Hunters, anglers and farmers who cannot walk far still need to reach rough ground: mud, snow, sand, stubble and woodland tracks, where an ordinary power wheelchair sinks or tips. They need a tracked all-terrain power wheelchair that one person drives alone with one hand. The rider must be able to move across from a bed, car seat or another chair, sit upright on a hillside, and stay there for most of a day.

The chair stops and holds itself when the rider lets go of the control or the power fails. Helpers must be able to push it with the power off. It carries a rifle or rod, a rest for equipment, small belongings, a light and some cargo. It lives outdoors, is hosed down, and charges from a 120 V outlet. It travels on a small trailer whose deck size is fixed.

This is a middle-priced product for its class: cost matters, but not before safety. Processes and suppliers are open.

| Need | Target or limit |
|---|---|
| Rider | up to 136 kg |
| Speed on firm level ground | 4.8 km/h |
| Slopes | climb and hold on 20°; rider kept upright facing up or down |
| Running time, level ground | 6 h |
| Standing water | 150 mm deep |
| Clearance under the body | at least 80 mm |
| Trailer deck | 1,200 mm wide, 1,700 mm long |
| Mass, ready to use | at most 225 kg |
| Top of seat | at most 650 mm high |
| Clear width between arms | at least 450 mm |
| Cargo behind the rider | 20 kg |
| Each carried long item | 5 kg |
| Volume | 800 a year |

**Design reasoning**

I start from the weight on the ground. I plan on a 195 kg chair; with a 136 kg rider and 20 kg of cargo that makes about 350 kg, or 3,440 N. On a 20° slope, 3,440 × sin 20° = 1,180 N pulls it back downhill. Small carried loads get a jolt factor of three, the chair itself two.

**Floating, turning and not falling over**

The brief asks for tracks, and ground pressure shows why. Four balloon tyres with perhaps 150 × 100 mm of contact each would press at 57 kPa. Two tracks 165 mm wide with 398 mm on the ground press at 3,440 / (2 × 165 × 398) = 26 kPa, less than half.

The contact length is a compromise. Tracks steer by skidding, and a long footprint resists that. With three road axles 199 mm apart, tracks 876 mm apart and friction of 0.7, turning on the spot takes 0.7 × 3,440 × 0.398 / 4 = 240 N m, or 26 N m at each sprocket. The price is stability. I put the loaded centre of gravity about 0.5 m up, so a 20° slope moves it 182 mm, just 17 mm short of the end road axle, and 20 kg of cargo shifts it back by another 20 × 645 / 351 = 37 mm. Climbing loaded, the chair can rock back. The track therefore rises at each end to idlers 34 mm higher. Wheels ahead of the tracks, 44 mm off the floor, and behind the seat, 100 mm off it, catch the chair if it rocks: forward after about 6°, back after about 15°. To keep it down, the rear road axles must stand further back than 182 + 37 = 219 mm and the idlers behind them must move back too. How far, and whether 17 mm is enough at the front axles going down, is to be worked out against turning torque once the centre of gravity is measured: 50 mm more height takes another 18 mm.

I allow 1,600 N on one such wheel, nearly half the loaded weight. At the rear its arm is 467 mm long: 1,600 × 0.467 = 747 N m, which puts 299 MPa in a 32 × 5 mm tube. S235 would bend, so the arm is S355, and so is the 35 × 35 × 4 mm cross tube that it is welded to. Each front wheel hangs on a 50 × 6 mm yoke round the track's nose, which moves with the idler when the track is tensioned. The yoke's rear ends are cut level, 82 mm off the floor: at their full 50 mm they would hang at 71 mm, 9 mm short of the brief.

**Drive at the top of the triangle**

A sprocket at idler height would put the gearbox in the water. I put it at the top of a triangle, 432 mm up. An in-line gearmotor on the sprocket's axis doesn't fit: the motor and its brake alone are 231 mm long, and there are 150 mm between the seat tower and the gearbox plate. A worm stage turns the motor rearward, 20° down, inside the triangle.

The track runs at a radius of 95.7 mm, so 4.8 km/h is 133 rpm. A 3,200 rpm motor needs 24:1, which I split into a three-start worm on 24 teeth and spur gears of 17 and 51 teeth. At 84% efficiency, 1.95 N m at the motor gives 39 N m at the sprocket, and the 70 A limit gives 86 N m. Climbing 20° takes 1,180 / 2 × 0.0957 = 56 N m a side; turning there brings it to 82 N m, before the tracks' own drag. Climbing alone takes about 46 A a motor against 32 A rated, and the controller allows 70 A for only 10 s, so steep climbing is short-time duty. At full speed it would also draw about 90 A from the battery through a 70 A breaker, so the chair has to climb slowly: the controller slows the motors until they draw 60 A, which leaves 10 A for the rest and allows at most 60 / 90 × 4.8 = 3.2 km/h. Below 46 A a motor can't hold the loaded chair on 20°, and it would roll back downhill. So before the current limit falls below what a motor is drawing, the controller stops the chair and drops the brakes, and it keeps them on until the full 70 A is allowed again; otherwise the next push on the stick could let the chair roll. All this is tried with ballast before anyone rides.

A steep three-start worm lets the chair be pushed, so it can't be the parking brake. A spring-applied 4 N m brake on each motor gives 4 × 24 = 96 N m at the sprocket against 56. Its release lever opens a switch, and the controller then refuses to drive.

The output shaft is 42CrMo4, the worm and spur gears are case-hardened 16MnCr5, and the worm wheel is bought in bronze. At 1,600 housings a year I choose sand casting in A356 with cooling ribs. Both ends of the worm's bore are alike, so one casting serves left and right. The sprocket is milled from HDPE plate and bolted to a keyed steel hub.

**Batteries, seat and tilt in one bay**

Six hours at 400 W is 2,400 Wh. Lithium cells would be lighter, but two 12 V, 100 Ah AGM batteries cost less and still fit the mass limit. They lie lengthwise between the tracks with 114 mm between them, and the tilt actuator stands in that gap.

The seat pivots 440 mm up. With the actuator 140 mm ahead, 20° each way needs 2 × 140 × sin 20° = 96 mm, so I buy a 100 mm stroke. The worst push comes when the rider stands on the footrest with the seat tilted back: 1,334 N × 511 / 133 = 5,100 N in its middle and nearly 6,000 N at its front edge, and the actuator gives 6,000 N. Its screw locks itself, and it is sealed to IP67 because its housing stands in the wading depth. A 40 × 30 × 2.5 mm S355 beam takes the actuator's full push to the seat bearers at about 220 MPa.

Each seat side is one bent 25.4 × 3 mm S355 tube: down-tube, rail and back post. With the seat tilted back, standing in the middle of the footplate bends each rail with 667 N × 0.37 m = 250 N m, or 235 MPa. All the weight at one end would take one rail to about 470 MPa, past yield. The footplate is for feet, not for stepping up, and the calf strap above it is printed "NO STEP". People will step there anyway: with the chair's jolt factor, 2 × 470 / 355 = 2.6, so the seat sides need three times the section modulus, the actuator and its beam a reserve for jolts, still to be worked out.

The arms are bent loops that hinge up through 111° once a pin is pulled, and the footrest comes off for transfers. Pinned sockets on the seat take the gun rack and the equipment rest.

**Making 800 a year**

Frame parts are sawn tube, bent tube and laser-cut sheet, welded in fixtures and powder coated; none needs a press tool. S235 does for most of the chassis. The 20 track wheels in each chair come to 16,000 a year, which pays for a mould, so they are glass-filled nylon with even 4 mm walls and bought sealed bearings. Tracks, motors, brakes, actuator, batteries, charger, joystick and light are bought.

Power module, charger and breaker sit on a shelf 313 mm up. Every lead leaves the module through a split foam seal. The hand control's cable runs along the right arm and the tilt switch's along the left, with slack at the arm hinges and the seat pivot. Releasing the stick stops the motors and drops the brakes, and the power key has its own wire to the relays.

Assembly starts with the coated chassis. Gearmotors, axles and wheels go on, then each track is worked over its slackened idler and tensioned with two M10 screws. The actuator goes in before the batteries, which lift over a 30 mm lip from the front; four bolts then close the front cross tube. Seat, arms and accessories follow. Changing a battery means taking off the footrest and calf strap, then undoing the cables, that tube and the hold-down.

**Check against the brief**

- Rider, 136 kg: not shown in the seat, whose straps, cross tubes and back posts must be worked out with jolts; missed on the footplate, where all the weight at one end takes a rail past yield.
- Speed: met, 4.8 km/h at rated motor speed.
- 20° slope: holding torque is met by calculation, 96 against 56 N m. Climbing needs 1.4 times the rated torque before the tracks' drag, so it is missed beyond short bursts, and turning there leaves 4 N m of the 86 for drag. Stronger motors, or faster ones with a lower gear, must be worked out; drag, heating, how long the controller lets it climb, and tipping with cargo are to be tested.
- Rider upright: met, 20° each way, while the chair stands on its road wheels; with full cargo on 20° it rocks back on its idlers, the rider leans back another 10° and this is missed. Nothing levels the seat on a side slope.
- Six hours: missed by calculation. Nominal capacity gives just 6 h at 400 W, and AGM batteries give less at this rate, so I expect a shortfall. Larger batteries must be chosen by their six-hour capacity, then tested; bay and weight grow.
- 150 mm of water: the lowest point of the brake caps is about 196 mm up. Sealing is to be tested, against hosing too.
- Clearance: met, 89 mm under the body and 82 mm at the yoke arms beside the tracks. The footplate comes lower when the seat tilts forward.
- Trailer deck: met, 1,084 mm over the yoke bolts and 1,483 mm long.
- Mass: 195 kg estimated, with 30 kg left for changes; not shown until these are added up and the chair is weighed.
- Seat height: met, about 585 mm at the bolsters with the seat level.
- Width between arms: met, 526 mm.
- Cargo: met; with jolts, 20 kg puts about 57 MPa in each tail arm.
- Long items: met in sockets and fork cores. With jolts of three times the weight, 147 N sideways at one fork's strap puts 147 × 108 / 98 = 162 MPa in its core and about 39 MPa in the socket, against 235; the M8 stud under each fork is to be tested.
- Moving across: with an arm up, about 300 mm of frame and track still lie beside the cushion. A transfer board, not in the model yet, must be chosen and tried.
- Pushing: levers free both brakes; the force needed must be worked out.
- One hand: met for driving; the tilt switch is on the left arm, and the buyer must say if one hand has to work both.
- A day's sitting: not shown; cushion pressure is to be measured with riders.
- Charging, light, belongings: met, with a 120 V charger, a 16 W light and a bag on each arm.
- Cost: not costed; this must be done before release.

Some weak spots remain. With the seat 20° forward, the footplate at its lowest setting clears the floor by only about 20 mm. It could trap a foot on rough ground, so it must go higher, worked out against leg room. The equipment rest must be lifted out before the left arm can swing up. There is no separate emergency stop; whether the power key is enough must be settled before release.

Not yet in the model that follows, and holding up its release: rear axles, drive motors with their gearing, footplate, seat sides, actuator, beam, batteries and transfer board.

design.py (build123d, millimetres) builds the pieces and their assembly, and ends with product, the parts list, where each made piece names the folder of its shop programs. Its other words: bodies: what moves as one, the first standing still; joins: how the copies of a body hold; joints: a tree, each at 0 in the pose drawn; stops: copies that meet at the end of a range; loops: pins that close a linkage; couples: gears, screws, belts and cables; rolls: how it runs on the floor; order: each copy with the way it comes from, and how far; show: about six seconds of the product at work; along: threaded on before the wire is fixed; beside: lies by the product; bends: pressed aside as the other moves; seat: steadied by a rider; limbs: a latch, tab or flap that bends as part of its piece; carries: the load of its use; yearly: how many are made in a year; spec: the ratings, loads, sizes and flows of such a product; drives: what moves each axis; tools: tool points with their payload; harnesses: wires and cables with their ends, holds and runs, cut to length. Part 1 of 5:

FILE: design.py
"""Tracked all-terrain wheelchair. +x is forward, +y the rider's left; of a pair, copy 1 is the left one."""
import functools
import math

from build123d import *


SIDES = (1, -1)
EX, EY, EZ = Vector(1, 0, 0), Vector(0, 1, 0), Vector(0, 0, 1)
UP, DOWN = (Align.CENTER, Align.CENTER, Align.MIN), (Align.CENTER, Align.CENTER, Align.MAX)
THIN, SHEET, PLATE, HEAVY = 1.5, 3, 5, 6
BOX_R = 3  # outside corner of thin-walled box tube
TUBE_D, TUBE_WALL, THICK_WALL, BEND_R, PIN_HOLE = 25.4, 2, 3, 75, 8.2
TUBE_R, COPE_D = TUBE_D / 2, TUBE_D + 0.05

# Standard parts
HEXAGON = {5: (8, 3.5, 4.7, 6.2), 6: (10, 4, 5.2, 7), 8: (13, 5.3, 6.8, 9.2), 10: (16, 6.4, 8.4, 11.4)}  # flats, head, nut, lock nut
FLANGE_HEAD = {8: (13, 8.1, 18), 10: (15, 9.2, 22.3)}  # flats, height, flange
CAP_HEAD = {3: (5.5, 2.5), 4: (7, 3), 5: (8.5, 4), 6: (10, 5), 8: (13, 6)}  # head, key
PITCH = {3: 0.5, 4: 0.7, 5: 0.8, 6: 1, 8: 1.25, 10: 1.5}
K5 = 0.005  # on the radius of a shaft's bearing seat
BEARING = {6001: (12, 28, 8), 6002: (15, 32, 9), 6003: (17, 35, 10), 6005: (25, 47, 12)}

# Track
WIDTH, TRACK_W, CARCASS = 1041, 165, 8
TRACK_Y = (WIDTH - TRACK_W) / 2
CLEATS, CLEAT_H, CLEAT_W, CLEAT_ROOT, CLEAT_TIP = 57, 9, 158, 14, 8
LUG_H, LUG_W, LUG_ROOT, LUG_TIP = 16, 74, 20, 11
WHEEL_R, WHEEL_W, HUB_W, HUB_V = 80, 24, 28, 40  # HUB_V: track's middle to the hub's inner face
ROAD_X, ROAD_Z = 199, WHEEL_R + CARCASS + CLEAT_H
IDLER_X, IDLER_Z = 382, 131
APEX_Z, SPROCKET_R, SPROCKET_TEETH, SPROCKET_W = 432, 91.7, 15, 30
STATIONS = [(-IDLER_X, IDLER_Z), (-ROAD_X, ROAD_Z), (0, ROAD_Z), (ROAD_X, ROAD_Z), (IDLER_X, IDLER_Z)]
SLOPE = math.atan2(APEX_Z - IDLER_Z, IDLER_X)
AXLE_D, SLEEVE_D, SLEEVE_BORE, SPACER_L = 17, 22, 17.2, 8
AXLE_SHORT = 1.6  # an axle is this much shorter than the stack that its bolts clamp
AXLE_RELIEF = (10.5, 5)  # counterbore in a road axle's ends for the run-out of its bolts' threads
TENSION = (-22, 9)  # travel of the front axle
TENSION_V, COLLAR_D = 28, 30

# Track frame and chassis
RAIL_X, RAIL_W, RAIL_H = 305, 25, 50
LEG_W, LEG_H, LEG_OFF, LEG_START = 75, 25, 22.5, 105  # LEG_OFF: above the line from sprocket to idler
FOOT_T, FOOT_Z = 10, (68, 240)
NAME_PLATE, NAME_PLATE_Z = (390, 100), 270
SQUARE = 25  # square tube of the chassis
CLEARANCE, FLOOR_T, LIP_H, LIP_T = 89, 2, 30, 12
BAY_X, BAY_Y = (-130, 209), 239  # battery bay
FRONT_X, FRONT_Z, FRONT_DEEP = BAY_X[1] + SQUARE / 2, 241, 12
FRONT_HALF, STUB_IN, STUB_T, STUB_BOLTS = 350, 300, 10, (314, 337)  # the front cross tube unbolts, and the batteries come out forward
REAR_X, REAR_Z = BAY_X[0] - SQUARE / 2, 196
BEAM, BEAM_WALL, BEAM_R = 35, 4, 6  # rear cross tube: it carries the tail arms, and is let into the towers and welded on three sides
BEAM_X = BAY_X[0] - BEAM / 2
STRUT_X, STRUT_Z = 116, APEX_Z - 70
APEX_Y = TRACK_Y - LEG_W / 2 - HEAVY  # face that the gearbox bolts to
SHELF_X, SHELF_Z, TOWER_TAIL = -388, 313, -335
DIVIDER_W, DIVIDER_H = 114, 40
DRAIN_D, DRAIN_PITCH = 12, (305, 60)  # through divider and floor, at both ends on each side of the keel
BOSS_D, BOSS_H = 21, 16
BATTERY, BATTERY_X, BATTERY_Y, LID_H = (330, 170, 220), sum(BAY_X) / 2, 142, 32
POST_X, POST_Y = 112, 58  # battery posts from its middle
FLOOR_Z = CLEARANCE + FLOOR_T
BATTERY_PAD = (140, 18, 5)
CLAMP_X, CLAMP_Y, CLAMP_Z, CLAMP_L, CLAMP_ROD = 10, 36, FLOOR_Z + BATTERY[2] + BATTERY_PAD[2], 440, 260  # battery hold-down
GUARD, USB_AT = (110, 68), (-34, 36)

# Stabilisers and rear tray
BIG_R, BIG_W, BIG_BORE = 100, 26, 42
TRACK_HUB_R, PLAIN_HUB_R = 21.3, BIG_BORE / 2 + 4.2
CLIP_BORE, CLIP_T, CLIP_GROOVE, CLIP_LAND = 39.5, 1.75, 2, 3  # DIN 471 circlip for 42
NOSE_X, NOSE_Z = 607, 144
YOKE_V, YOKE_H, YOKE_REACH = 89, 50, 108  # inside half width, bar height, idler axle to the bar's inside
YOKE_LOW = 82  # the arms' rear ends are cut level at this height above the floor
YOKE_SPAN = math.hypot(IDLER_X - ROAD_X, IDLER_Z - ROAD_Z)
YOKE_ANGLE = math.atan2(IDLER_Z - ROAD_Z, IDLER_X - ROAD_X)
FORK_V, FORK_H = BIG_W + SPACER_L, 108
TAIL_X, TAIL_Y, TAIL_Z = -632, 95, 200
TAIL_D, TAIL_WALL = 32, 5
TAIL_ARM_Z = TAIL_Z + FORK_H + PLATE + TAIL_D / 2
TAIL_ARM = [(BEAM_X - BEAM / 2, REAR_Z), (-235, REAR_Z), (-575, TAIL_ARM_Z), (-685, TAIL_ARM_Z)]
TRAY_X, TRAY_W, TRAY_LIP = (-776, -515), 390, 22
TRAY_BOLTS = (-665, -605)
TRAY_Z = TAIL_ARM_Z + TAIL_D / 2 + BOSS_H

# Gearbox: X along the motor, Y up, Z outward along the output shaft; 24 / 3 x 51 / 17 = 24 : 1, filled with fluid polyglycol grease
MOTOR_DROOP = 20
MODULE, PINION_TEETH, GEAR_TEETH, BACKLASH = 1.5, 17, 51, 0.1
WORM_MODULE, WORM_STARTS, WORM_WHEEL_TEETH, WORM_D, WORM_HALF = 2, 3, 24, 20, 16
WORM_PITCH, WORM_WHEEL_R = math.pi * WORM_MODULE, WORM_MODULE * WORM_WHEEL_TEETH / 2
WORM_LEAD, WORM_CENTRES = WORM_STARTS * WORM_PITCH, WORM_WHEEL_R + WORM_D / 2
LAY_Y = -MODULE * (PINION_TEETH + GEAR_TEETH) / 2
WORM_Y, WORM_Z = LAY_Y - WORM_CENTRES, 28
CASE_HALF, CASE_BOTTOM, CASE_DEEP, CASE_FLOOR, PAD_HALF = 50, -114, 61, 14, 52
CAST_DRAFT, RIB_W, RIB_H, RIB_PITCH, BREATHER_AT = 1.5, 5, 8, 10.5, (0, 47.5, 26)
RIBS = [*[(s * k * RIB_PITCH, -107, end) for k, end in ((3, 38), (4, 28)) for s in SIDES], *[(k * RIB_PITCH, -53, -16) for k in range(-2, 3)]]  # cooling ribs: x, from y, to y
GASKET_T, GASKET_GAP, COVER_T, NOSE_D, NOSE_H = 0.6, 0.5, 12, 56, 10
COVER_Z = CASE_DEEP + GASKET_GAP
CASE_Y = APEX_Y - COVER_Z - COVER_T
WORM_WHEEL_W, WHEEL_HUB_D, WHEEL_HUB_L, GEAR_Z, GEAR_W = 16, 28, 20.5, 39, 20
MOUNT_BOLTS = [(s * x, y) for x, y in ((36.5, 36.5), (40, -50)) for s in SIDES]
COVER_SCREWS = [(s * x, y) for x, y in ((22, 43), (42.5, -30), (40, -104)) for s in SIDES]
DOWELS = [(-43.5, 22), (41, -68)]
WORM_SEAT = 36  # middle to the worm's bearing shoulders
FLANGE_SCREWS = [(a * 15.5, b * 15.5) for a in SIDES for b in SIDES]
FLANGE_L, FLANGE_SUNK, MOTOR_D, MOTOR_L, TIE_R = 42, 10, 100, 185, 42
COUPLING_D, COUPLING_L, JAW_L, TANG_D, TANG_FLATS, TANG_PLAY, END_PLAY = 25, 34, 11, 11, 8, 0.06, 0.5
BRAKE_D, BRAKE_L, BRAKE_PCD, BRAKE_CAP_L, CAP_SCREW_R, BRAKE_LEAD_Z, LEVER_LEAN = 87, 36.3, 72, 46, 26, 17, 45
HUB_Y, HUB_FLANGE_D, HUB_PCD = TRACK_Y - 29, 82, 62
HUB_L = TRACK_Y + SPROCKET_W / 2 - HUB_Y
OUTER_V = HUB_V + HUB_W
SLEEVE_V, SLEEVE_FLANGE_D, SLEEVE_FLANGE_T = 70, 48, 3  # the drive sleeve ends in a flange that takes the lugs' side thrust
GEAR_KEY, WHEEL_KEY, HUB_KEY = (8, 7, 20, 4), (5, 5, 20, 3), (6, 6, 32, 3.5)  # DIN 6885: width, height, length, depth in the shaft

PIVOT_Z, TILT, SEAT_POSE = 440, 20, 3
SEAT_Y, SEAT_Z, LEAN, CORNER_X = 297, 476, 11, -240
LEAN_UP = Vector(-math.sin(math.radians(LEAN)), 0, math.cos(math.radians(LEAN)))
LEAN_OUT = Vector(LEAN_UP.Z, 0, -LEAN_UP.X)
POST_L, HOOP_H, HOOP_R = 250, 207, 100
KNEE_X, TOE = 303, (415, 232)
SEAT_SIDE = [TOE, (KNEE_X, SEAT_Z), (CORNER_X, SEAT_Z), (CORNER_X + POST_L * LEAN_UP.X, SEAT_Z + POST_L * LEAN_UP.Z)]
TOE_ANGLE = math.atan2(TOE[0] - KNEE_X, SEAT_Z - TOE[1])
TOE_HOLES, TOE_HOLE_D = (25, 100), 6.4  # for the pins of footrest and calf strap, from the tube's end
CROSS_X, COPE = (160, -140), 9
PIVOT_D, PIVOT_L, PIVOT_SLEEVE_L = 32, 30, 34
BEARER_Y = BAY_Y - PIVOT_SLEEVE_L / 2
ROD_X, ROD_TOP_Z, ROD_FOOT_Z, ROD_SHUT, STROKE = 140, 437, 117, 270, 100  # pins
TILT_BEAM, TILT_BEAM_X = (40, 30), 125  # carries the actuator's push to the bearers
STRAP_Y, STRAP_W, STRAP_TOP, STRAP_FRONT = 70, 40, 472, 175
SEAT_BOLTS, BACK_BOLTS, TEE_D = (-90, 85), (140, 400), 7.7
BASE = TUBE_R + PLATE  # tube's middle to the cushions' linings
CUSHION_X, BACK_START, BOARD_T, CLOTH, PANEL_Y = -205, 72, 12, 1.5, 108
# Bolsters from the seam outward: y, start, end, depth at the start, in the middle and at the end, end radius
SEAT_ROWS = [(108, 1, 420, 61, 63, 64, 45), (132, 1, 420, 61, 75, 68, 45), (157, 1, 418, 61, 87, 73, 45), (182, 2, 411, 61, 91, 74, 45), (204, 6, 396, 58, 85, 68, 42), (218, 16, 370, 46, 64, 52, 34)]
BACK_ROWS = [(108, 1, 540, 78, 82, 74, 55), (128, 1, 532, 100, 98, 64, 55), (150, 1, 502, 122, 116, 58, 55), (172, 2, 454, 134, 126, 58, 55), (192, 5, 400, 128, 120, 58, 55), (204, 14, 350, 104, 98, 50, 45)]
PLEATS, PLEAT, PLEAT_LOW, PLEAT_HIGH = 7, 49, 73, 81
SEAT_BOARD = [(25, -190), (375, -190), (375, 190), (25, 190)]
BACK_BOARD = [(22, -182), (360, -182), (505, -115), (505, 115), (360, 182), (22, 182)]
SOCKET_D, SOCKET_L, SOCKET_Z, SOCKET_PIN = 30, 72, 428, 15
SOCKET_Y = SEAT_Y + TUBE_R + HEAVY + SOCKET_D / 2
SOCKETS = [(178, 1, 0), (-200, 1, 0), (178, -1, 0), (-200, -1, 38)]  # x, side, how far its pin hole is turned
BELT_Y, BELT_W, BUCKLE_BAR, TONGUE_L, BUCKLE_SOCKET_L, LADDER_LOCK, SLIDER_L, SLIDER_T = 254, 50, 4, 38, 49, 22, 24, 7.2
PLY, STITCHED = CLOTH + 0.1, 76  # from one layer of webbing to the next; length of a stitched lap
BELT_Z = SEAT_Z + TUBE_R + CLOTH / 2
ANCHOR_X, ANCHOR_BAR, TAIL_END_X = -106, 8, 70  # the anchor plates' slots; the long half's free tail lies back on it
LONG_BELT = [(ANCHOR_X, BELT_Z), (208, BELT_Z), (232, 385), (296, 312)]
SHORT_BELT = [LONG_BELT[0], (130, BELT_Z)]

# Arms
HINGE_X, ARM_Z, LOCK_X, ARM_R = -258, 790, -222, 100
ARM = [(-276, ARM_Z), (281.5, ARM_Z), (120, 416.1), (-182.5, 763)]
BRACKET_IN, BRACKET_T, BRACKET_H, HINGE_L, ARM_SWING = 32, 4, 52, 28, 111
PAD_X, PAD_R, PAD_RISE, PAD_WRAP = (-156, 140), 34, 7, 358
BAG = [(-125, 757), (-45, 600), (186, 600), (186, 757)]
BAG_R, BAG_DEEP, BAG_EDGE = 45, 58, 24
BAG_STRIP, BAG_STRIP_AT = (90, 20), (0, 672)
FLAP = [(PAD_R + CLOTH / 2, 806), (PAD_R + CLOTH / 2, 790), (TUBE_R + BAG_DEEP + 1.5 * CLOTH, 764), (TUBE_R + BAG_DEEP + 1.5 * CLOTH, 700)]
HANDLE_X, HANDLE_Z, HANDLE_L, HANDLE_D, GRIP_L = 238, 718, 200, 25, 115
GRIP_D, GRIP_BORE, ROCKER_D, ROCKER_DEEP = 35, HANDLE_D - 0.8, 20, 14

# Hand control, from the rear of its parting line
CONTROL_AT, CONTROL_PITCH = (222, -342, 826), 6
CONTROL = [(0, -36), (70, -37), (138, -48), (174, -38), (174, 38), (138, 48), (70, 37), (0, 36)]
CONTROL_RADII = [20, 150, 60, 22, 22, 60, 150, 20]
WALL, CONTROL_TOP, CONTROL_LOW = 2.5, 14, -44
CONTROL_KEEL = [(-10, CONTROL_LOW), (82, CONTROL_LOW), (122, -21), (185, -14)]
STICK_X, STICK_SCREW = 40, 13
KEYS = [(81, -16), (80, 0), (81, 16), (93, 0), (101, -18), (106, 0), (101, 18)]
KEY_D, DISPLAY_X, DISPLAY = 10, 133, (18, 52)
FASCIA_X, FASCIA_INSET, FASCIA_T, BEAD_INSET = 72, 8.5, 0.5, (5.8, 6.8)
RIM_LIP, RIM_REBATE, RIM_SEAL_T = 1, 1.6, 2  # the seal between the shells
HORN_AT, VENT_D, VENT_T = (103, 21), 22, 0.3
SHELL_SCREWS = [(x, s * y) for x, y in ((14, 22), (157, 27)) for s in SIDES]
KEY_BOARD, KEY_BOARD_X, KEY_BOARD_Z, PCB_T, PCB_R = (84, 62), 105, 3.1, 1.6, 2
KEY_BOARD_SCREWS = [(x, s * 26.5) for x in (68, 117) for s in SIDES]
CONTROL_SCREWS, BUS_X, LAMP_LEAD_X = [(62, 17), (62, -17)], 20, 42
LAMP_X, LAMP, LAMP_DROP = 104, (62, 78, 72), 60

# Accessories
RACK_Z, RACK_REACH, RACK_R = 582, 105, 60
PRONG = [(-35, 158), (-27, 32), (27, 32), (35, 158)]
PRONG_D, PRONG_R, BALL_D, FINS = 20, 26, 31, 6
CORE_D, FORK_BOSS_D = 10, 14  # the steel inside a fork
REST_TOP, REST_TUBE, REST_GAP, REST_X, RISER = 907, 20, 56, (-88, 212), 70
REST_POST_L, REST_COLLAR_L, REST_COLLAR_D, REST_COLLAR_WALL = REST_TOP - SOCKET_Z - 3, 50, 32, 3.2
REST_BAR, REST_TURN, REST_DIP, ELBOW_IN, CRADLE_AT, REST_SLEEVE_D = 300, -10, 10, 22, 250, 13
CRADLE = [(-36, 72), (-29, 2), (29, 2), (36, 72)]
CHEST_UP, CHEST_PAD_Y, CHEST_COIL, CHEST_TURNS = 376, -238, (-52, 142), 2  # the coil's ends, from the right post
CHEST_STRAP_L, SLIDER_X = 230, 90  # the left half, from its post; the sliders that lock both halves round the posts
# The footplate lies between its stems, toes up: at its lowest, with the seat 20 degrees forward, it is 20 above the floor
FOOT_LOOP, FOOT_TUBE, FOOT_AHEAD, FOOT_PITCH, FOOT_LUG_T = (540, 200), 20, 22, 10, 10
STEM_D, STEM_L, STEM_HOLES = 19, 115, (30, 50, 70)  # three heights, from the stem's top
MESH, STRAND = (46, 24), 3
FOOTREST_AT, CALF_AT = (-630, 480, 0), (-480, 640, 0)

# Power module, from its underside below the middle of its board, X toward its sockets
MODULE_AT, MODULE_BASE, MODULE_FLOOR, MODULE_SEAT, MODULE_H = (-212, -119), (-71, 115, -117, 117), 6, 10, 36
MODULE_BOX, MODULE_RIM, MODULE_GASKET_T, MODULE_GAP, MODULE_VENT = (-64, 94.5, -104, 104), (-70, 102, -107.5, 107.5), 3, 2, (70, 0)
POWER_BOARD = (120, 200)
POWER_SCREWS = [(x, y) for x in (-55, 54) for y in (-95, -8, 95)]
HEAT_BAR, HEAT_BAR_AT, POST_D, POST_THREAD, PAD_T, PAD_GAP = (24, 150), (15, 20), 7, 7.3, 1, 0.85
EAR_Y, MIDDLE_EAR = 111.5, (110, -11)
MODULE_EARS = [*[(x, s * EAR_Y) for x in (-52, 18, 88) for s in SIDES], MIDDLE_EAR]
MODULE_FEET = [(x, s * EAR_Y) for x in (-20, 55) for s in SIDES]
PLUG_Y = {"usb": -57, "left brake": -48, "inhibit": 1, "right brake": 38, "bus": 51, "actuator": 70, "rocker": 82.5}
BRIDGE_Y, LUG_X, LUG_PITCH, TERMINAL_H, TERMINAL_PITCH = {"left": -30, "right": 20}, 49, 14, 6, 4.43
LUG_Y = {"battery plus": -84, "battery minus": -68, **{f"{name} {pole}": y - s * LUG_PITCH / 2 for name, y in BRIDGE_Y.items() for pole, s in zip(("plus", "minus"), SIDES)}}
BATTERY_LEAD_D, MOTOR_LEAD_D, TWIN_D, ACTUATOR_LEAD_D, BUS_D, ROCKER_LEAD_D = 8.5, 6.3, 4.2, 5.6, 5.7, 4.3
LEAD_D = {**dict.fromkeys(PLUG_Y, TWIN_D), "bus": BUS_D, "actuator": ACTUATOR_LEAD_D, "rocker": ROCKER_LEAD_D, **{name: BATTERY_LEAD_D if "battery" in name else MOTOR_LEAD_D for name in LUG_Y}}
SEAL_X, SEAL_T, SEAL_HALF, SEAL_Z, SEAL_SQUEEZE = 97, 10, 93, 9.5, 2  # the split seal that every lead leaves through
CHARGER_AT, CHARGER, CHARGER_FEET = (-208, 88), (130, 146, 62), [(a * 45, b * 80) for a in SIDES for b in SIDES]
INLET, INLET_AT = (24.5, 16.5), (-45, 26)  # IEC C14 mains inlet
BREAKER_AT, BREAKER, BREAKER_FEET, BREAKER_STUD = (-200, 206), (56, 44, 30), [(-35, 0), (35, 0)], 15
SHELF_TIES = [*[(-372, y) for y in (-205, -25, 90, 205)], *[(-345, y) for y in (20, 150)]]
TOWER_TIES = [(-235, 303), (-100, 303)]
MODULE_TIES, MOUNT_H = [(15, -69), (15, 5)], 4.6


# ---------------------------------------------------------------- sketches and features that many pieces share

def at(origin, z=EZ, x=None):
    z = Vector(z)
    return Location(Plane(origin, x_dir=x or (EY if abs(z.normalized().X) > 0.999 else EX - z * (z.X / z.dot(z))), z_dir=z))


def corners(points, radii, closed=False):
    """Each rounded corner of a flat polyline: its centre, signed radius, and the normals where it starts and ends."""
    pts = [Vector(p) for p in points]
    ring = [pts[-1], *pts, pts[0]] if closed else pts
    radii = radii if isinstance(radii, list) else [radii] * len(ring)
    for a, b, c, r in zip(ring, ring[1:], ring[2:], radii):
        u, v = (b - a).normalized(), (c - b).normalized()
        m, n, r = EZ.cross(u), EZ.cross(v), math.copysign(r, u.cross(v).Z)
        yield b + (m + n) * (r / (1 + m.dot(n))), r, m, n


def path(points, radii, left=0.0, closed=False):
    """The lines and arcs of a polyline with rounded corners, moved to its left."""
    arcs = [[c - w * (r - left) for w in (m, (m + n).normalized(), n)] for c, r, m, n in corners(points, radii, closed)]
    a, b, y, z = (Vector(points[k]) for k in (0, 1, -2, -1))
    first = arcs[-1][2] if closed else a + EZ.cross(b - a).normalized() * left
    edges = []
    for arc in arcs:
        edges += [Edge.make_line(first, arc[0])] if (first - arc[0]).length > 1e-4 else []
        edges.append(Edge.make_three_point_arc(*arc))
        first = arc[2]
    return edges if closed else [*edges, Edge.make_line(first, z + EZ.cross(z - y).normalized() * left)]


def outline(points, radii, inset=0.0):
    """A face inside an anticlockwise polygon with rounded corners."""
    return Face(Wire(path(points, radii, inset, closed=True)))


def polygon(points, plane=Plane.XY):
    return plane * Face(Wire.make_polygon(points))


def under(points, radii, left=0.0):
    """The face in XZ between an open rounded polyline and z = 0."""
    edges = path(points, radii, left)
    ends = [edges[-1] @ 1, Vector((edges[-1] @ 1).X, 0), Vector((edges[0] @ 0).X, 0), edges[0] @ 0]
    return Plane.XZ * Face(Wire(edges + [Edge.make_line(a, b) for a, b in zip(ends, ends[1:]) if (a - b).length > 1e-4]))


def strip(points, radii, t):
    """The section in XZ of a bent sheet; points and radii are those of its middle."""
    a, b = path(points, radii, t / 2), path(points, radii, -t / 2)
    return Plane.XZ * Face(Wire([*a, Edge.make_line(a[-1] @ 1, b[-1] @ 1), *b[::-1], Edge.make_line(b[0] @ 0, a[0] @ 0)]))


def half_section(points):
    return polygon(points, Plane.XZ)


def oblong(x0, x1, y0, y1):
    return [(x0, y0), (x1, y0), (x1, y1), (x0, y1)]


def rod(d, start, way, length, mode=Mode.ADD):
    with Locations(at(start, way)):
        Cylinder(d / 2, length, align=UP, mode=mode)


def holes(places, way, d, depth):
    for place in places:
        rod(d, place, way, depth, Mode.SUBTRACT)


def tapped(places, way, d, depth):
    """Blind threads: the tap drill goes three pitches deeper."""
    holes(places, way, d, depth)
    holes(places, way, round(d - PITCH[d] + 0.01, 1), depth + 3 * PITCH[d])


def level(points, z):
    return [(x, y, z) for x, y in points]


def cones(points, z0, d0, z1, d1, mode=Mode.ADD):
    """Drafted bosses or cored holes from z0 up to z1."""
    with Locations(*level(points, z0)):
        Cone(d0 / 2, d1 / 2, z1 - z0, align=UP, mode=mode)


def turned(profile):
    with BuildPart() as piece:
        revolve(half_section(profile), Axis.Z)
    return piece.part


def ring_profile(bore, d, length, c=0.4):
    a, b = bore / 2, d / 2
    return [(a + c, 0), (b - c, 0), (b, c), (b, length - c), (b - c, length), (a + c, length), (a, length - c), (a, c)]


def ring(bore, d, length):
    with BuildPart() as piece:
        Cylinder(d / 2, length, align=UP)
        Cylinder(bore / 2, length, align=UP, mode=Mode.SUBTRACT)
    return piece.part


def box_tube(w, h, wall, length, mitre=0.0, r=BOX_R):
    """Along z from 0; the far cut leans by mitre (radians) toward +x."""
    with BuildPart() as tube:
        with BuildSketch():
            RectangleRounded(w, h, r)
            RectangleRounded(w - 2 * wall, h - 2 * wall, r - wall, mode=Mode.SUBTRACT)
        extrude(amount=length + w)
        split(bisect_by=Plane((0, 0, length), z_dir=(-math.sin(mitre), 0, math.cos(mitre))), keep=Keep.BOTTOM)
    return tube.part


def bent_tube(points, radius, d=TUBE_D, wall=TUBE_WALL):
    """Round tube along a polyline in XZ."""
    line = Plane.XZ * Wire(path(points, radius))
    with BuildPart() as tube:
        with BuildSketch(Plane(line @ 0, x_dir=EY.cross(line % 0), z_dir=line % 0)):
            Circle(d / 2)
            Circle(d / 2 - wall, mode=Mode.SUBTRACT)
        sweep(path=line)
    return tube.part


def flat(face, t, *drilled):
    """A flat blank with round holes, given as (diameter, places)."""
    with BuildPart() as blank:
        extrude(face, t, dir=EZ)
        for d, places in drilled:
            holes(level(places, 0), EZ, d, t)
    return blank.part


def gear_face(teeth):
    """Involute teeth, 20 degrees; one tooth points along +x."""
    pitch, angle = MODULE * teeth / 2, math.radians(20)
    base, tip, root = pitch * math.cos(angle), pitch + MODULE, pitch - 1.25 * MODULE
    involute = lambda a: math.tan(a) - a
    half = lambda r: math.pi / 2 / teeth - BACKLASH / 2 / pitch + involute(angle) - involute(math.acos(min(base / r, 1)))
    spot = lambda r, a: Vector(r * math.cos(a), r * math.sin(a))
    low, step, edges = max(base, root), 2 * math.pi / teeth, []
    radii = [low + (tip - low) * (k / 5) ** 1.5 for k in range(6)]
    for a in (k * step for k in range(teeth)):
        for s in SIDES:
            edges.append(Edge.make_spline([spot(r, a + s * half(r)) for r in radii]))
            edges += [Edge.make_line(spot(root, a + s * half(low)), spot(low, a + s * half(low)))] if root < low else []
        edges.append(Edge.make_three_point_arc(spot(tip, a - half(tip)), spot(tip, a), spot(tip, a + half(tip))))
        edges.append(Edge.make_three_point_arc(spot(root, a + half(low)), spot(root, a + step / 2), spot(root, a + step - half(low))))
    return Face(Wire(edges))


def keyway_top(key, d):
    return d / 2 + key[1] - key[3] + 0.3


def hub_keyway(key, d, length):
    Box(keyway_top(key, d), key[0], length, align=(Align.MIN, Align.CENTER, Align.MIN), mode=Mode.SUBTRACT)


def key_seat(key, d, z):
    """Where a key lies on the +x side of a shaft along z."""
    return at((d / 2 - key[3], 0, z), EX, EZ)


def shaft_keyway(key, d, z):
    with BuildSketch(key_seat(key, d, z)) as slot:
        SlotOverall(key[2], key[0])
    return slot.sketch


# ---------------------------------------------------------------- tracks and wheels

TRACK_WHEELS = [(Vector(0, APEX_Z), SPROCKET_R), *[(Vector(STATIONS[k]), WHEEL_R) for k in (0, 1, 3, 4)]]


def track_line(out):
    """The loop that lies this far outside the wheels, from the top of the sprocket rearward."""
    normals = []
    for (a, ra), (b, rb) in zip(TRACK_WHEELS, TRACK_WHEELS[1:] + TRACK_WHEELS[:1]):
        u, lean = (b - a).normalized(), (ra - rb) / (b - a).length
        normals.append(u * lean - EZ.cross(u) * math.sqrt(1 - lean * lean))
    turns = zip([*TRACK_WHEELS, TRACK_WHEELS[0]], [EY, *normals], [*normals, EY])
    arcs = [Edge.make_three_point_arc(*(c + w * (r + out) for w in (m, (m + n).normalized(), n))) for (c, r), m, n in turns]
    return Wire([e for a, b in zip(arcs, arcs[1:]) for e in (a, Edge.make_line(a @ 1, b @ 0))] + arcs[-1:])


@functools.cache
def make_track():
    """Bought endless, cured on a drum with cords in the middle of its carcass; it lies in XY as it runs."""
    skin, cord = CARCASS / 2, track_line(CARCASS / 2)
    spot = lambda k: at(cord @ (k / CLEATS), EZ, cord % (k / CLEATS))
    with BuildPart() as cleat:
        extrude(polygon([(-CLEAT_ROOT / 2, 1 - skin), (-CLEAT_TIP / 2, -skin - CLEAT_H), (CLEAT_TIP / 2, -skin - CLEAT_H), (CLEAT_ROOT / 2, 1 - skin)]), CLEAT_W / 2, both=True)
        chamfer(cleat.edges().filter_by(Axis.X).group_by(Axis.Y)[0], 5)
    with BuildPart() as lug:
        extrude(polygon([(-LUG_ROOT / 2, skin - 1), (LUG_ROOT / 2, skin - 1), (LUG_TIP / 2, skin + LUG_H), (-LUG_TIP / 2, skin + LUG_H)]), LUG_W / 2, both=True)
    with BuildPart() as bridges:  # close every third gap at both edges
        with Locations(*[(0, -skin - 1.5, s * (CLEAT_W / 2 - 9)) for s in SIDES]):
            Box(cord.length / CLEATS, 9, 6)
    with BuildPart() as track:
        extrude(Face(track_line(CARCASS), [track_line(0)]), TRACK_W / 2, both=True)
        with Locations(*[spot(k) for k in range(CLEATS)]):
            add([cleat.part, lug.part])
        with Locations(*[spot(k + 0.5) for k in range(1, CLEATS, 3)]):
            add(bridges.part)
    return track.part


def wheel_face(r, hub_r):
    """The dished outer face of a moulded wheel, from the rim band to the hub."""
    h = WHEEL_W / 2
    return [(r - 2.5, h), (r - 17, h), (r - 24, 2), (hub_r + 14, 2), (hub_r + 9, 7), (hub_r, 7)]


def wheel_middle(r, hub_r):
    """All that lies behind the middle of the dished wall."""
    return [(0, -WHEEL_W / 2), (r - 2, -WHEEL_W / 2), *[(x, z - 2) for x, z in [(r - 2, WHEEL_W / 2), *wheel_face(r, hub_r)[1:-1], (hub_r - 2, 7)]], (hub_r - 2, 0), (0, 0)]


def wheel(r, hub_r, hub_w, bore):
    """Even 4 mm walls, ribbed on the hidden side. bore is the hub's inside from -z to +z."""
    h, e = WHEEL_W / 2, hub_w / 2
    back = [(hub_r, 3), (hub_r + 7.5, 3), (hub_r + 12.5, -2), (r - 22, -2), (r - 15, h - 4), (r - 4.4, h - 4), (r - 4, -h), (r - 1.2, -h)]
    tread = [(r - 0.2, 1 - h), (r, 0), (r - 0.2, h - 2.3)]
    with BuildPart() as rib:
        extrude(polygon([(-0.9, 2 - h), (0.9, 2 - h), (1.3, h), (-1.3, h)], Plane.YZ.offset(hub_r - 2)), r - hub_r, dir=EX)
        extrude(half_section(wheel_middle(r, hub_r)), 2, both=True, mode=Mode.INTERSECT)
    with BuildPart() as piece:
        revolve(half_section([*tread, *wheel_face(r, hub_r), (hub_r - 0.3, e), *bore[::-1], (hub_r - 0.3, -e), *back]), Axis.Z)
        with PolarLocations(0, 6, 30):
            add(rib.part)
    return piece.part


SEAT_R, SEAT_FLOOR = BEARING[6003][1] / 2 - 0.04, HUB_W / 2 - BEARING[6003][2]
WHEEL_SEAT = [(SEAT_R + 0.5, HUB_W / 2), (SEAT_R, HUB_W / 2 - 0.5), (SEAT_R, SEAT_FLOOR), (16.4, SEAT_FLOOR)]  # bored for a 6003 bearing


def make_track_wheel():
    return wheel(WHEEL_R, TRACK_HUB_R, HUB_W, [*[(r, -z) for r, z in WHEEL_SEAT], *WHEEL_SEAT[::-1]])


def plain_wheel(r):
    e, b = BIG_W / 2, BIG_BORE / 2
    with BuildPart() as piece:
        add(wheel(r, PLAIN_HUB_R, BIG_W, [(b + 0.4, -e), (b + 0.25, 0), (b + 0.4, e)]))
        with PolarLocations(0, 18, 8):  # crush ribs
            add(Solid.revolve(half_section([(b + 1, 0.2 - e), (b, 1.5 - e), (b, e - 1.5), (b + 1, e - 0.2)]), 4, Axis.Z))
    return piece.part


def make_drive_wheel():
    return plain_wheel(SPROCKET_R)


def make_stabiliser_wheel():
    return plain_wheel(BIG_R)


PRESS_R = BIG_BORE / 2 + 0.045  # before the knurl, which raises it by 0.25
HUB_END = CLIP_GROOVE + CLIP_LAND
SEAT_6003 = [(18, -HUB_END), (17.49, 0.5 - HUB_END), (17.49, 10), (14, 10)]  # N7
HUB_HALF = [*SEAT_6003[::-1], (PRESS_R - 0.6, -HUB_END), (PRESS_R, 1.5 - HUB_END)]
STABILISER_HUB = [*HUB_HALF, *[(r, 2 * BIG_W - z) for r, z in HUB_HALF[::-1]]]
DRIVE_SLEEVE_L = SLEEVE_V - SPROCKET_W / 2
DRIVE_SLEEVE = [(10.85, 0), (SLEEVE_FLANGE_D / 2 - 0.8, 0), (SLEEVE_FLANGE_D / 2, 0.8), (SLEEVE_FLANGE_D / 2, SLEEVE_FLANGE_T - 0.3), (SLEEVE_FLANGE_D / 2 - 0.3, SLEEVE_FLANGE_T), (PRESS_R, SLEEVE_FLANGE_T),
                *ring_profile(20.1, 2 * PRESS_R, DRIVE_SLEEVE_L, 0.8)[3:]]
HUB_GROOVES, SLEEVE_GROOVES = (-CLIP_GROOVE / 2, 2 * BIG_W + CLIP_GROOVE / 2), (SLEEVE_FLANGE_T + BIG_W + CLIP_GROOVE / 2,)


def grooved(profile, grooves):
    with BuildPart() as piece:
        revolve(half_section(profile), Axis.Z)
        for z in grooves:
            revolve(half_section(oblong(CLIP_BORE / 2, PRESS_R + 1, z - CLIP_GROOVE / 2, z + CLIP_GROOVE / 2)), Axis.Z, mode=Mode.SUBTRACT)
    return piece.part


def make_stabiliser_hub():
    return grooved(STABILISER_HUB, HUB_GROOVES)


def make_drive_sleeve():
    return grooved(DRIVE_SLEEVE, SLEEVE_GROOVES)


def axle_profile(half):
    r, e = AXLE_D / 2 - 0.01, half - AXLE_SHORT / 2
    return [(0, -e), (r - 0.8, -e), (r, 0.8 - e), (r, e - 0.8), (r - 0.8, e), (0, e)]


def axle(half, thread, relief=None):
    with BuildPart() as piece:
        revolve(half_section(axle_profile(half)), Axis.Z)
        for s in SIDES:
            end = [(0, 0, s * (half - AXLE_SHORT / 2))]
            tapped(end, EZ * -s, 10, thread)
            if relief:
                holes(end, EZ * -s, *relief)
    return piece.part


AXLES = {"road": (OUTER_V, 28), "yoke": (YOKE_V, 23), "fork": (FORK_V, 23)}  # half length, depth of the M10 threads


def make_road_axle():
    return axle(*AXLES["road"], AXLE_RELIEF)


def make_yoke_axle():
    return axle(*AXLES["yoke"])


def make_fork_axle():
    return axle(*AXLES["fork"])


AXLE_SLEEVE = ring_profile(SLEEVE_BORE, SLEEVE_D, 2 * HUB_V)
BEARING_SPACER = ring_profile(SLEEVE_BORE, SLEEVE_D, SPACER_L)
YOKE_SPACER = ring_profile(SLEEVE_BORE, SLEEVE_D, YOKE_V - OUTER_V)
HUB_SPACER = ring_profile(SLEEVE_BORE, SLEEVE_D, 2 * BIG_W - 2 * BEARING[6003][2])
IDLER_SPACER = ring_profile(SLEEVE_BORE, COLLAR_D, RAIL_W - 0.3)
TENSION_COLLAR = ring_profile(SLEEVE_BORE, COLLAR_D, HUB_V - RAIL_W / 2 - PLATE)


def make_axle_sleeve():
    return turned(AXLE_SLEEVE)


def make_bearing_spacer():
    return turned(BEARING_SPACER)


def make_yoke_spacer():
    return turned(YOKE_SPACER)


def make_hub_spacer():
    return turned(HUB_SPACER)


def make_idler_spacer():
    return turned(IDLER_SPACER)


def make_tension_collar():
    return turned(TENSION_COLLAR)


HUB_BOLTS = [(a * HUB_PCD / 8 ** 0.5, b * HUB_PCD / 8 ** 0.5) for a in SIDES for b in SIDES]
HUB_FACE = HUB_L - SPROCKET_W
SPROCKET_HUB = [(10.5, 0), (17.5, 0), (18, 0.5), (18, 4), (HUB_FLANGE_D / 2 - 0.5, 4), (HUB_FLANGE_D / 2, 4.5), (HUB_FLANGE_D / 2, HUB_FACE - 0.5), (HUB_FLANGE_D / 2 - 0.5, HUB_FACE),
                (17.95, HUB_FACE), (17.95, HUB_L - 1), (17, HUB_L), (10.5, HUB_L), (10, HUB_L - 0.5), (10, 0.5)]


def make_sprocket():
    """Its pockets take the track's inner lugs"""
    floor = SPROCKET_R - LUG_H - 5
    pocket = outline([(floor, -6.8), (SPROCKET_R + 9, -14), (SPROCKET_R + 9, 14), (floor, 6.8)], [7, 1, 1, 7])
    with BuildPart() as piece:
        with BuildSketch():
            Circle(SPROCKET_R)
            with PolarLocations(0, SPROCKET_TEETH):
                add(pocket, mode=Mode.SUBTRACT)
            fillet([v for v in vertices() if math.hypot(v.X, v.Y) > SPROCKET_R - 0.1], 3)
            Circle(18, mode=Mode.SUBTRACT)
        extrude(amount=SPROCKET_W)
        holes(level(HUB_BOLTS, 0), EZ, 8.5, SPROCKET_W)
    return piece.part


def make_sprocket_hub():
    with BuildPart() as piece:
        revolve(half_section(SPROCKET_HUB), Axis.Z)
        hub_keyway(HUB_KEY, 20, HUB_L)
        holes(level(HUB_BOLTS, 0), EZ, 8, HUB_FACE)
    return piece.part


# ---------------------------------------------------------------- chassis weldment

def leg_point(along, off):
    """A point of the front A-frame leg, as (x, z) from the sprocket's axis."""
    return along * math.cos(SLOPE) + off * math.sin(SLOPE), off * math.cos(SLOPE) - along * math.sin(SLOPE)


def post_length(x):
    return APEX_Z - abs(x) * math.tan(SLOPE) + (LEG_OFF - LEG_H / 2) / math.cos(SLOPE) - ROAD_Z - RAIL_H / 2


LEG_L = (RAIL_X - LEG_OFF * math.sin(SLOPE)) / math.cos(SLOPE) - LEG_START
INNER_Y, TOWER_Y = TRACK_Y - RAIL_W / 2, BAY_Y + PLATE
# Sawn box tubes: width, height, wall, length, mitre
BOXES = {
    "track_rail": (RAIL_H, RAIL_W, 2, 2 * RAIL_X), "frame_leg": (LEG_H, LEG_W, 1.5, LEG_L, -SLOPE),
    "front_post": (SQUARE, SQUARE, 2, post_length(FRONT_X), -SLOPE), "rear_post": (SQUARE, SQUARE, 2, post_length(BEAM_X), -SLOPE),
    "front_cross_tube": (FRONT_DEEP, SQUARE, 2, 2 * FRONT_HALF), "rear_cross_tube": (BEAM, BEAM, BEAM_WALL, 2 * INNER_Y),
    "sill": (SQUARE, SQUARE, 2, 2 * BAY_Y), "outrigger": (SQUARE, SQUARE, 2, INNER_Y - TOWER_Y), "strut": (SQUARE, SQUARE, 2, APEX_Y - TOWER_Y),
    "battery_clamp": (SQUARE, SQUARE, 2, CLAMP_L), "tray_tube": (REST_TUBE, REST_TUBE, 1.5, TRAY_W - 16),
    "rest_rail": (REST_TUBE, REST_TUBE, 1.5, REST_X[1] - REST_X[0]), "rest_upright": (REST_TUBE, REST_TUBE, 1.5, REST_GAP),
    "rest_riser": (REST_TUBE, REST_TUBE, 1.5, RISER), "rest_bar": (REST_TUBE, REST_TUBE, 1.5, REST_BAR),
    "tilt_beam": (*TILT_BEAM, 2.5, 2 * BEARER_Y - HEAVY),
}
# Their cross holes: diameter, direction, places along the tube
BOX_HOLES = {
    "track_rail": [(SLEEVE_D + 0.25, EY, [RAIL_X + x for x, _ in STATIONS[1:4]])],
    "frame_leg": [(6, EX, [LEG_L - 22])],  # drain
    "front_cross_tube": [(9, EX, [FRONT_HALF + s * y for s in SIDES for y in STUB_BOLTS])],
    "battery_clamp": [(9, EY, [CLAMP_L / 2 + s * CLAMP_Y for s in SIDES])],
    "rest_rail": [(REST_SLEEVE_D + 0.25, EX, [-REST_X[0]])],
    "rest_riser": [(REST_SLEEVE_D + 0.25, EY, [RISER - ELBOW_IN])],
    "rest_bar": [(REST_SLEEVE_D + 0.25, EY, [ELBOW_IN]), (REST_SLEEVE_D + 0.25, EX, [ELBOW_IN + CRADLE_AT])],
}


def drilled_box(name):
    with BuildPart() as piece:
        add(box_tube(*BOXES[name]))
        for d, way, places in BOX_HOLES.get(name, []):
            holes([EZ * z - way * 50 for z in places], way, d, 100)
    return piece.part


def make_track_rail():
    return drilled_box("track_rail")


def make_frame_leg():
    return drilled_box("frame_leg")


def make_front_post():
    return drilled_box("front_post")


def make_rear_post():
    return drilled_box("rear_post")


def make_front_cross_tube():
    return drilled_box("front_cross_tube")


STUB_HOLES = [(y, 0) for y in STUB_BOLTS]


def make_cross_stub():
    """Welded behind the front post; the front cross tube is bolted to its M8 holes"""
    return flat(outline(oblong(STUB_IN, TRACK_Y + SQUARE / 2 - BOX_R, -SQUARE / 2, SQUARE / 2), 3), STUB_T, (8, STUB_HOLES))


def make_rear_cross_tube():
    return box_tube(*BOXES["rear_cross_tube"], r=BEAM_R)


def make_sill():
    return drilled_box("sill")


def make_front_lip():
    return flat(polygon(oblong(-BAY_Y, BAY_Y, 0, LIP_H)), LIP_T)


def make_outrigger():
    return drilled_box("outrigger")


def make_strut():
    return drilled_box("strut")


def make_battery_clamp():
    return drilled_box("battery_clamp")


def make_battery_pad():
    w, h, t = BATTERY_PAD
    return flat(outline(oblong(-w / 2, w / 2, -h / 2, h / 2), 3), t)


TENSION_HOLES = [(s * TENSION_V, 0) for s in SIDES]


def make_frame_foot():
    """Closes rail and leg; the tension screws run in its M10 holes."""
    return flat(outline(oblong(-LEG_W / 2 - 1, LEG_W / 2 + 1, FOOT_Z[0] - IDLER_Z, FOOT_Z[1] - IDLER_Z), 4), FOOT_T, (10, TENSION_HOLES))


def idler_plate(travel):
    root = RAIL_X + FOOT_T - IDLER_X
    with BuildPart() as piece:
        with BuildSketch():
            add(outline([(root, -42), (28, -22), (28, 22), (root, 42)], [0.5, 18, 18, 0.5]))
            with Locations((sum(travel) / 2, 0)):
                SlotOverall(travel[1] - travel[0] + AXLE_D + 0.3, AXLE_D + 0.3, mode=Mode.SUBTRACT)
        extrude(amount=PLATE)
    return piece.part


def make_tensioner_plate():
    return idler_plate(TENSION)


def make_idler_plate():
    with BuildPart() as piece:
        add(idler_plate((-1, 1)))
        holes([(0, 0, 0)], EZ, SLEEVE_D + 0.3, PLATE)
    return piece.part


def make_cross_plate():
    """The A-frame's cross support."""
    w, h = NAME_PLATE
    return flat(outline(oblong(-w / 2, w / 2, -h / 2, h / 2), [48, 48, 30, 30]), SHEET)


def make_apex_plate():
    """Carries the gearbox on its nose and four M8 bolts"""
    wing = [(100, -78), leg_point(185, 12), leg_point(185, 33)]
    face = outline([*wing, (0, 100), *[(-x, z) for x, z in wing[::-1]]], [12, 4, 4, 64, 4, 4, 12])
    bolts = [tuple(Vector(p).rotate(Axis.Z, MOTOR_DROOP))[:2] for p in MOUNT_BOLTS]
    slot = polygon(oblong(-14, 14, 0, 100)).rotate(Axis.Z, MOTOR_DROOP)  # the shaft comes down through it
    return flat(face - slot, HEAVY, (NOSE_D + 0.4, [(0, 0)]), (9, bolts))


def make_seat_tower():
    """Side of the battery bay, drawn from the pivot."""
    x0, x1, sill = BAY_X[0] - BEAM, BAY_X[1] + LIP_T, CLEARANCE + LIP_H + 5
    rim = [(x0, CLEARANCE), (x1, CLEARANCE), (x1, sill), (116, sill), (116, 310), (135, 335), (135, 384), (0, 480), (-122, SHELF_Z + 6), (TOWER_TAIL, SHELF_Z + 6), (TOWER_TAIL, SHELF_Z - 14), (x0, 268)]
    windows = [[(-92, 135), (78, 135), (-92, 275)], [(78, 185), (78, 345), (0, 398), (-68, 305)]]
    drop = lambda points: [(x, z - PIVOT_Z) for x, z in points]
    with BuildPart() as piece:
        with BuildSketch():
            add(outline(drop(rim), [2, 2, 5, 25, 30, 20, 12, 30, 20, 5, 5, 20]))
            add([outline(drop(w), 14) for w in windows], mode=Mode.SUBTRACT)
            add(outline(drop(oblong(x0 - 10, BAY_X[0], REAR_Z - BEAM / 2 - 0.3, REAR_Z + BEAM / 2 + 0.3)), BOX_R), mode=Mode.SUBTRACT)
            Circle(5.25, mode=Mode.SUBTRACT)
            with Locations(*drop(TOWER_TIES)), GridLocations(0, 12, 1, 2):  # bridges for cable ties
                SlotOverall(11, 6, mode=Mode.SUBTRACT)
        extrude(amount=PLATE)
    return piece.part


def make_battery_floor():
    with BuildPart() as piece:
        with BuildSketch():
            RectangleRounded(BAY_X[1] - BAY_X[0], 2 * BAY_Y, 6)
            with Locations(*[(0, s * BATTERY_Y) for s in SIDES]), GridLocations(105, 0, 3, 1):  # drains
                Circle(35, mode=Mode.SUBTRACT)
            with GridLocations(*DRAIN_PITCH, 2, 2):
                Circle(DRAIN_D / 2, mode=Mode.SUBTRACT)
        extrude(amount=FLOOR_T)
    return piece.part


def channel(w, h, t, r):
    """Section in XZ of a U, w wide outside and h high, standing on z = 0."""
    e = (w - t) / 2
    return strip([(-e, h), (-e, t / 2), (e, t / 2), (e, h)], r + t / 2, t)


def make_battery_divider():
    with BuildPart() as piece:
        extrude(channel(DIVIDER_W, DIVIDER_H, SHEET, SHEET + 1), (BAY_X[1] - BAY_X[0]) / 2, both=True)
        with BuildSketch(), GridLocations(*DRAIN_PITCH[::-1], 2, 2):
            Circle(DRAIN_D / 2)
        extrude(amount=SHEET, mode=Mode.SUBTRACT)
    return piece.part


def make_shelf():
    """Carries power module, charger and breaker above the wading depth"""
    top, x = -SHEET / 2, -SHEET / 2
    with BuildPart() as piece:
        extrude(strip([(x, REAR_Z + RAIL_H / 2 - SHELF_Z), (x, top), (SHELF_X - BAY_X[0], top)], 1.5 * SHEET + 1, SHEET), BAY_Y, both=True)
        for d, places in SHELF_HOLES:
            holes(level(places, 0), -EZ, d, SHEET)
        with BuildSketch(), Locations(*[(x - BAY_X[0], y) for x, y in SHELF_TIES]), GridLocations(11, 0, 2, 1):  # bridges for cable ties
            SlotOverall(10, 5, rotation=90)
        extrude(amount=-SHEET, mode=Mode.SUBTRACT)
    return piece.part


def on_shelf(middle, points):
    return [(middle[0] - x - BAY_X[0], middle[1] - y) for x, y in points]


SHELF_HOLES = [(4.5, on_shelf(MODULE_AT, MODULE_FEET)), (5.5, on_shelf(CHARGER_AT, CHARGER_FEET) + on_shelf(BREAKER_AT, BREAKER_FEET))]


def make_link_guard():
    """Stands in front of the battery link and holds the USB outlet."""
    return flat(outline(oblong(-GUARD[0] / 2, GUARD[0] / 2, 0, GUARD[1]), [0.5, 0.5, 8, 8]), SHEET, (29, [USB_AT]))


def make_actuator_foot():
    """A keel in the divider, from sill to lip, drawn from the actuator's pin"""
    low, (rear, front) = FLOOR_Z + SHEET - ROD_FOOT_Z, (x - ROD_X for x in BAY_X)
    rim = [(rear, low), (front, low), (front, CLEARANCE + LIP_H - ROD_FOOT_Z), (25, 11), (-110, 11), (rear, CLEARANCE + SQUARE - BOX_R - ROD_FOOT_Z)]
    return flat(outline(rim, [0.5, 0.5, 0.5, 30, 30, 0.5]), PLATE, (10.3, [(0, 0)]))


WELD_BOSS = ring_profile(8, BOSS_D, BOSS_H, 0.5)


def make_weld_boss():
    return turned(WELD_BOSS)


# ---------------------------------------------------------------- stabilisers and rear tray

def half_u(whole, s):
    with BuildPart() as piece:
        add(whole)
        split(bisect_by=Plane.YZ, keep=Keep.TOP if s > 0 else Keep.BOTTOM)
    return piece.part


def stabiliser_yoke():
    """Flat bar bent round the track's nose; z runs rearward from its front face. It goes with the idler, and slides on the road wheel's bolt."""
    idler = HEAVY + YOKE_REACH
    length = idler + YOKE_SPAN + 25
    with BuildPart() as piece:
        extrude(channel(2 * (YOKE_V + HEAVY), length, HEAVY, 8), YOKE_H / 2, both=True)
        fillet(piece.edges().filter_by(Axis.X).group_by(Axis.Z)[-1], 20)
        split(bisect_by=Plane((0, 0, idler + YOKE_SPAN), z_dir=(0, math.cos(YOKE_ANGLE), -math.sin(YOKE_ANGLE))).offset(YOKE_LOW - ROAD_Z), keep=Keep.TOP)
        with BuildSketch(Plane.YZ):
            with Locations((0, idler)):
                Circle(5.25)
            with Locations(Location((0, idler + YOKE_SPAN), 90 - math.degrees(YOKE_ANGLE))), Locations((sum(TENSION) / 2, 0)):
                SlotCenterToCenter(TENSION[1] - TENSION[0] + 1, 10.5)
        extrude(amount=2 * YOKE_V, both=True, mode=Mode.SUBTRACT)
    return piece.part


def make_left_yoke_half():
    return half_u(stabiliser_yoke(), -1)


def make_right_yoke_half():
    return half_u(stabiliser_yoke(), 1)


def make_nose_fork():
    """One cheek, drawn from the wheel's axle; its rear edge butts on the yoke."""
    reach = Vector(HEAVY + YOKE_REACH, 0).rotate(Axis.Z, math.degrees(YOKE_ANGLE)) + Vector(IDLER_X - NOSE_X, IDLER_Z - NOSE_Z)
    edge = Vector(0, YOKE_H / 2 - 3).rotate(Axis.Z, math.degrees(YOKE_ANGLE))
    return flat(outline([reach - edge, (19, -20), (19, 18), reach + edge], [0.5, 17, 17, 0.5]), PLATE, (10.5, [(0, 0)]))


def make_tail_fork_half():
    with BuildPart() as piece:
        extrude(channel(2 * (FORK_V + PLATE), PLATE + FORK_H + 18, PLATE, 6), 20, both=True)
        fillet(piece.edges().filter_by(Axis.X).group_by(Axis.Z)[-1], 17)
        holes([(-50, 0, PLATE + FORK_H)], EX, 10.5, 100)
    return half_u(piece.part, 1)


def make_tail_arm():
    return bent_tube(TAIL_ARM, ARM_R, TAIL_D, TAIL_WALL)

def make_rear_tray():
    """Drawn from the middle of its underside, with lips folded down at the sides and rear."""
    half, mid, r = (TRAY_X[1] - TRAY_X[0]) / 2, sum(TRAY_X) / 2, SHEET + 1
    e, top = TRAY_W / 2 - SHEET / 2, SHEET / 2
    with BuildPart() as piece:
        sides = strip([(-e, -TRAY_LIP), (-e, top), (e, top), (e, -TRAY_LIP)], r + top, SHEET).rotate(Axis.Z, 90)
        extrude(Pos(half, 0, 0) * sides, 2 * half - 11, dir=-EX)
        extrude(strip([(20 - half, top), (top - half, top), (top - half, -TRAY_LIP)], r + top, SHEET), TRAY_W / 2 - 11, both=True)
        for s in SIDES:  # strap eyes
            rod(26, (26 - half, s * TRAY_W / 2, -TRAY_LIP - 3), EY * -s, SHEET)
            holes([(26 - half, s * TRAY_W / 2, -TRAY_LIP - 3)], EY * -s, 15, SHEET)
        with BuildSketch():
            with Locations(*[(x, y) for x in range(-100, 81, 30) for y in (-150, -48, 0, 48, 150)], *[(x, s * 99) for x in (-100, -70, 80) for s in SIDES]):
                SlotOverall(34, 10, rotation=90)
        extrude(amount=SHEET, mode=Mode.SUBTRACT)
        holes([(x - mid, s * TAIL_Y, 0) for x in TRAY_BOLTS for s in SIDES], EZ, 10, SHEET)
    return piece.part


def make_tray_tube():
    return drilled_box("tray_tube")


# ---------------------------------------------------------------- gearmotor

CASE = oblong(-CASE_HALF, CASE_HALF, CASE_BOTTOM, CASE_HALF)
CASE_RADII = [6, 6, 22, 22]
ROOM = [(-29.5, -102), (29.5, -102), (29.5, -33), (42, -17), (42, 42), (-42, 42), (-42, -17), (-29.5, -33)]
ROOM_RADII = [12, 12, 12, 35, 41.5, 41.5, 35, 12]
CASE_SEATS = [(0, 6003), (LAY_Y, 6002)]


def drafted(points, radii, z0, z1):
    """A prism that narrows below the joint face, for the sand."""
    lean = math.tan(math.radians(CAST_DRAFT))
    return Solid.make_loft([Pos(0, 0, z) * outline(points, radii, (CASE_DEEP - z) * lean).outer_wire() for z in (z0, z1)], ruled=True)


def end_holes(s):
    return [(s * PAD_HALF, WORM_Y + a, WORM_Z + b) for a, b in FLANGE_SCREWS]


def housing_casting(top):
    with BuildPart() as casting:
        add(drafted(CASE, CASE_RADII, 0, top))
        add(drafted(oblong(-PAD_HALF - 4, PAD_HALF + 4, CASE_BOTTOM - 1, WORM_Y + 29.5), 2, 0, top))
        fillet([e for e in casting.edges() if e.length > CASE_DEEP - 1 and abs(abs(e.center().X) - CASE_HALF) < 2 and abs(e.center().Y - WORM_Y - 29) < 2], 3)
        for x, start, end in RIBS:
            with BuildSketch(), Locations((x, (start + end) / 2)):
                SlotOverall(end - start, RIB_W, rotation=90)
            extrude(amount=RIB_H, dir=-EZ, taper=4)
        fillet([e for wire in casting.faces().filter_by(Plane.XY).sort_by(Axis.Z)[-2].inner_wires() for e in wire.edges()], 2)
        room = drafted(ROOM, ROOM_RADII, CASE_FLOOR, top)
        add(room.fillet(3, room.edges().group_by(Axis.Z)[0]), mode=Mode.SUBTRACT)
    return casting.part


def make_gearbox_housing():
    """Both ends of the worm's bore are alike, so that one casting serves left and right."""
    with BuildPart() as piece:
        add(housing_casting(CASE_DEEP))
        Box(2 * PAD_HALF, 400, 200, mode=Mode.INTERSECT)
        for y, size in CASE_SEATS:
            _, d, w = BEARING[size]
            holes([(0, y, CASE_FLOOR)], -EZ, d, w)
            holes([(0, y, CASE_FLOOR)], -EZ, d - 7, w + 0.6)  # clears the inner ring
        holes([(-PAD_HALF, WORM_Y, WORM_Z)], EX, BEARING[6001][1], 2 * PAD_HALF)
        tapped(level(MOUNT_BOLTS, CASE_DEEP), -EZ, 8, 20)
        tapped(level(COVER_SCREWS, CASE_DEEP), -EZ, 5, 11)
        holes(level(DOWELS, CASE_DEEP), -EZ, 5, 9)
        holes([BREATHER_AT], EY, 16, 5)
        holes([BREATHER_AT], -EY, 8, 10)
        for s in SIDES:
            tapped(end_holes(s), EX * -s, 5, 10)
            with Locations(at((s * PAD_HALF, WORM_Y, WORM_Z), EX * -s)):  # leads the O-ring in
                Cone(BEARING[6001][1] / 2 + 1, BEARING[6001][1] / 2 - 1, 2, align=UP, mode=Mode.SUBTRACT)
    return piece.part


COVER_BORES = [(0, 47, 12.2), (0, 40, 20), (0, 30, COVER_T + NOSE_H), (LAY_Y, 32, 9.2), (LAY_Y, 25, 9.8)]  # y, diameter, depth
COVER_SEATS = (47, 40, 32)  # H7, for the 6005 bearing, the seal and the 6002 bearing


def make_gearbox_cover():
    with BuildPart() as piece:
        add(flat(outline(CASE, CASE_RADII), COVER_T, (9, MOUNT_BOLTS), (5.5, COVER_SCREWS), (5.03, DOWELS)))
        rod(NOSE_D, (0, 0, COVER_T), EZ, NOSE_H)
        chamfer(piece.edges().group_by(Axis.Z)[-1], 1)
        for y, d, depth in COVER_BORES:
            holes([(0, y, 0)], EZ, d, depth)
        holes(level(COVER_SCREWS, COVER_T), -EZ, 10, 5.5)
    return piece.part


def make_gearbox_gasket():
    return flat(outline(CASE, CASE_RADII) - outline(ROOM, ROOM_RADII), GASKET_T, (8.5, MOUNT_BOLTS), (5.3, COVER_SCREWS + DOWELS))


WORM_ROOT, WORM_TIP, WORM_END, TANG_L = WORM_D / 2 - 1.25 * WORM_MODULE, WORM_D / 2 + WORM_MODULE, PAD_HALF + 15, 10
WORM = [(0, -44), (5.5, -44), (6 + K5, -43.5), (6 + K5, -WORM_SEAT), (7.3, -WORM_SEAT), (7.3, -WORM_HALF - 3), (WORM_TIP, -WORM_HALF), (WORM_TIP, WORM_HALF), (7.3, WORM_HALF + 3), (7.3, WORM_SEAT),
        (6 + K5, WORM_SEAT), (6 + K5, 54), (TANG_D / 2, 55.5), (TANG_D / 2, WORM_END - 0.5), (TANG_D / 2 - 0.5, WORM_END), (0, WORM_END)]


def worm_gap(r):
    """Half the width of the worm's groove at a radius."""
    return WORM_PITCH / 4 + BACKLASH + (r - WORM_D / 2) * math.tan(math.radians(20))
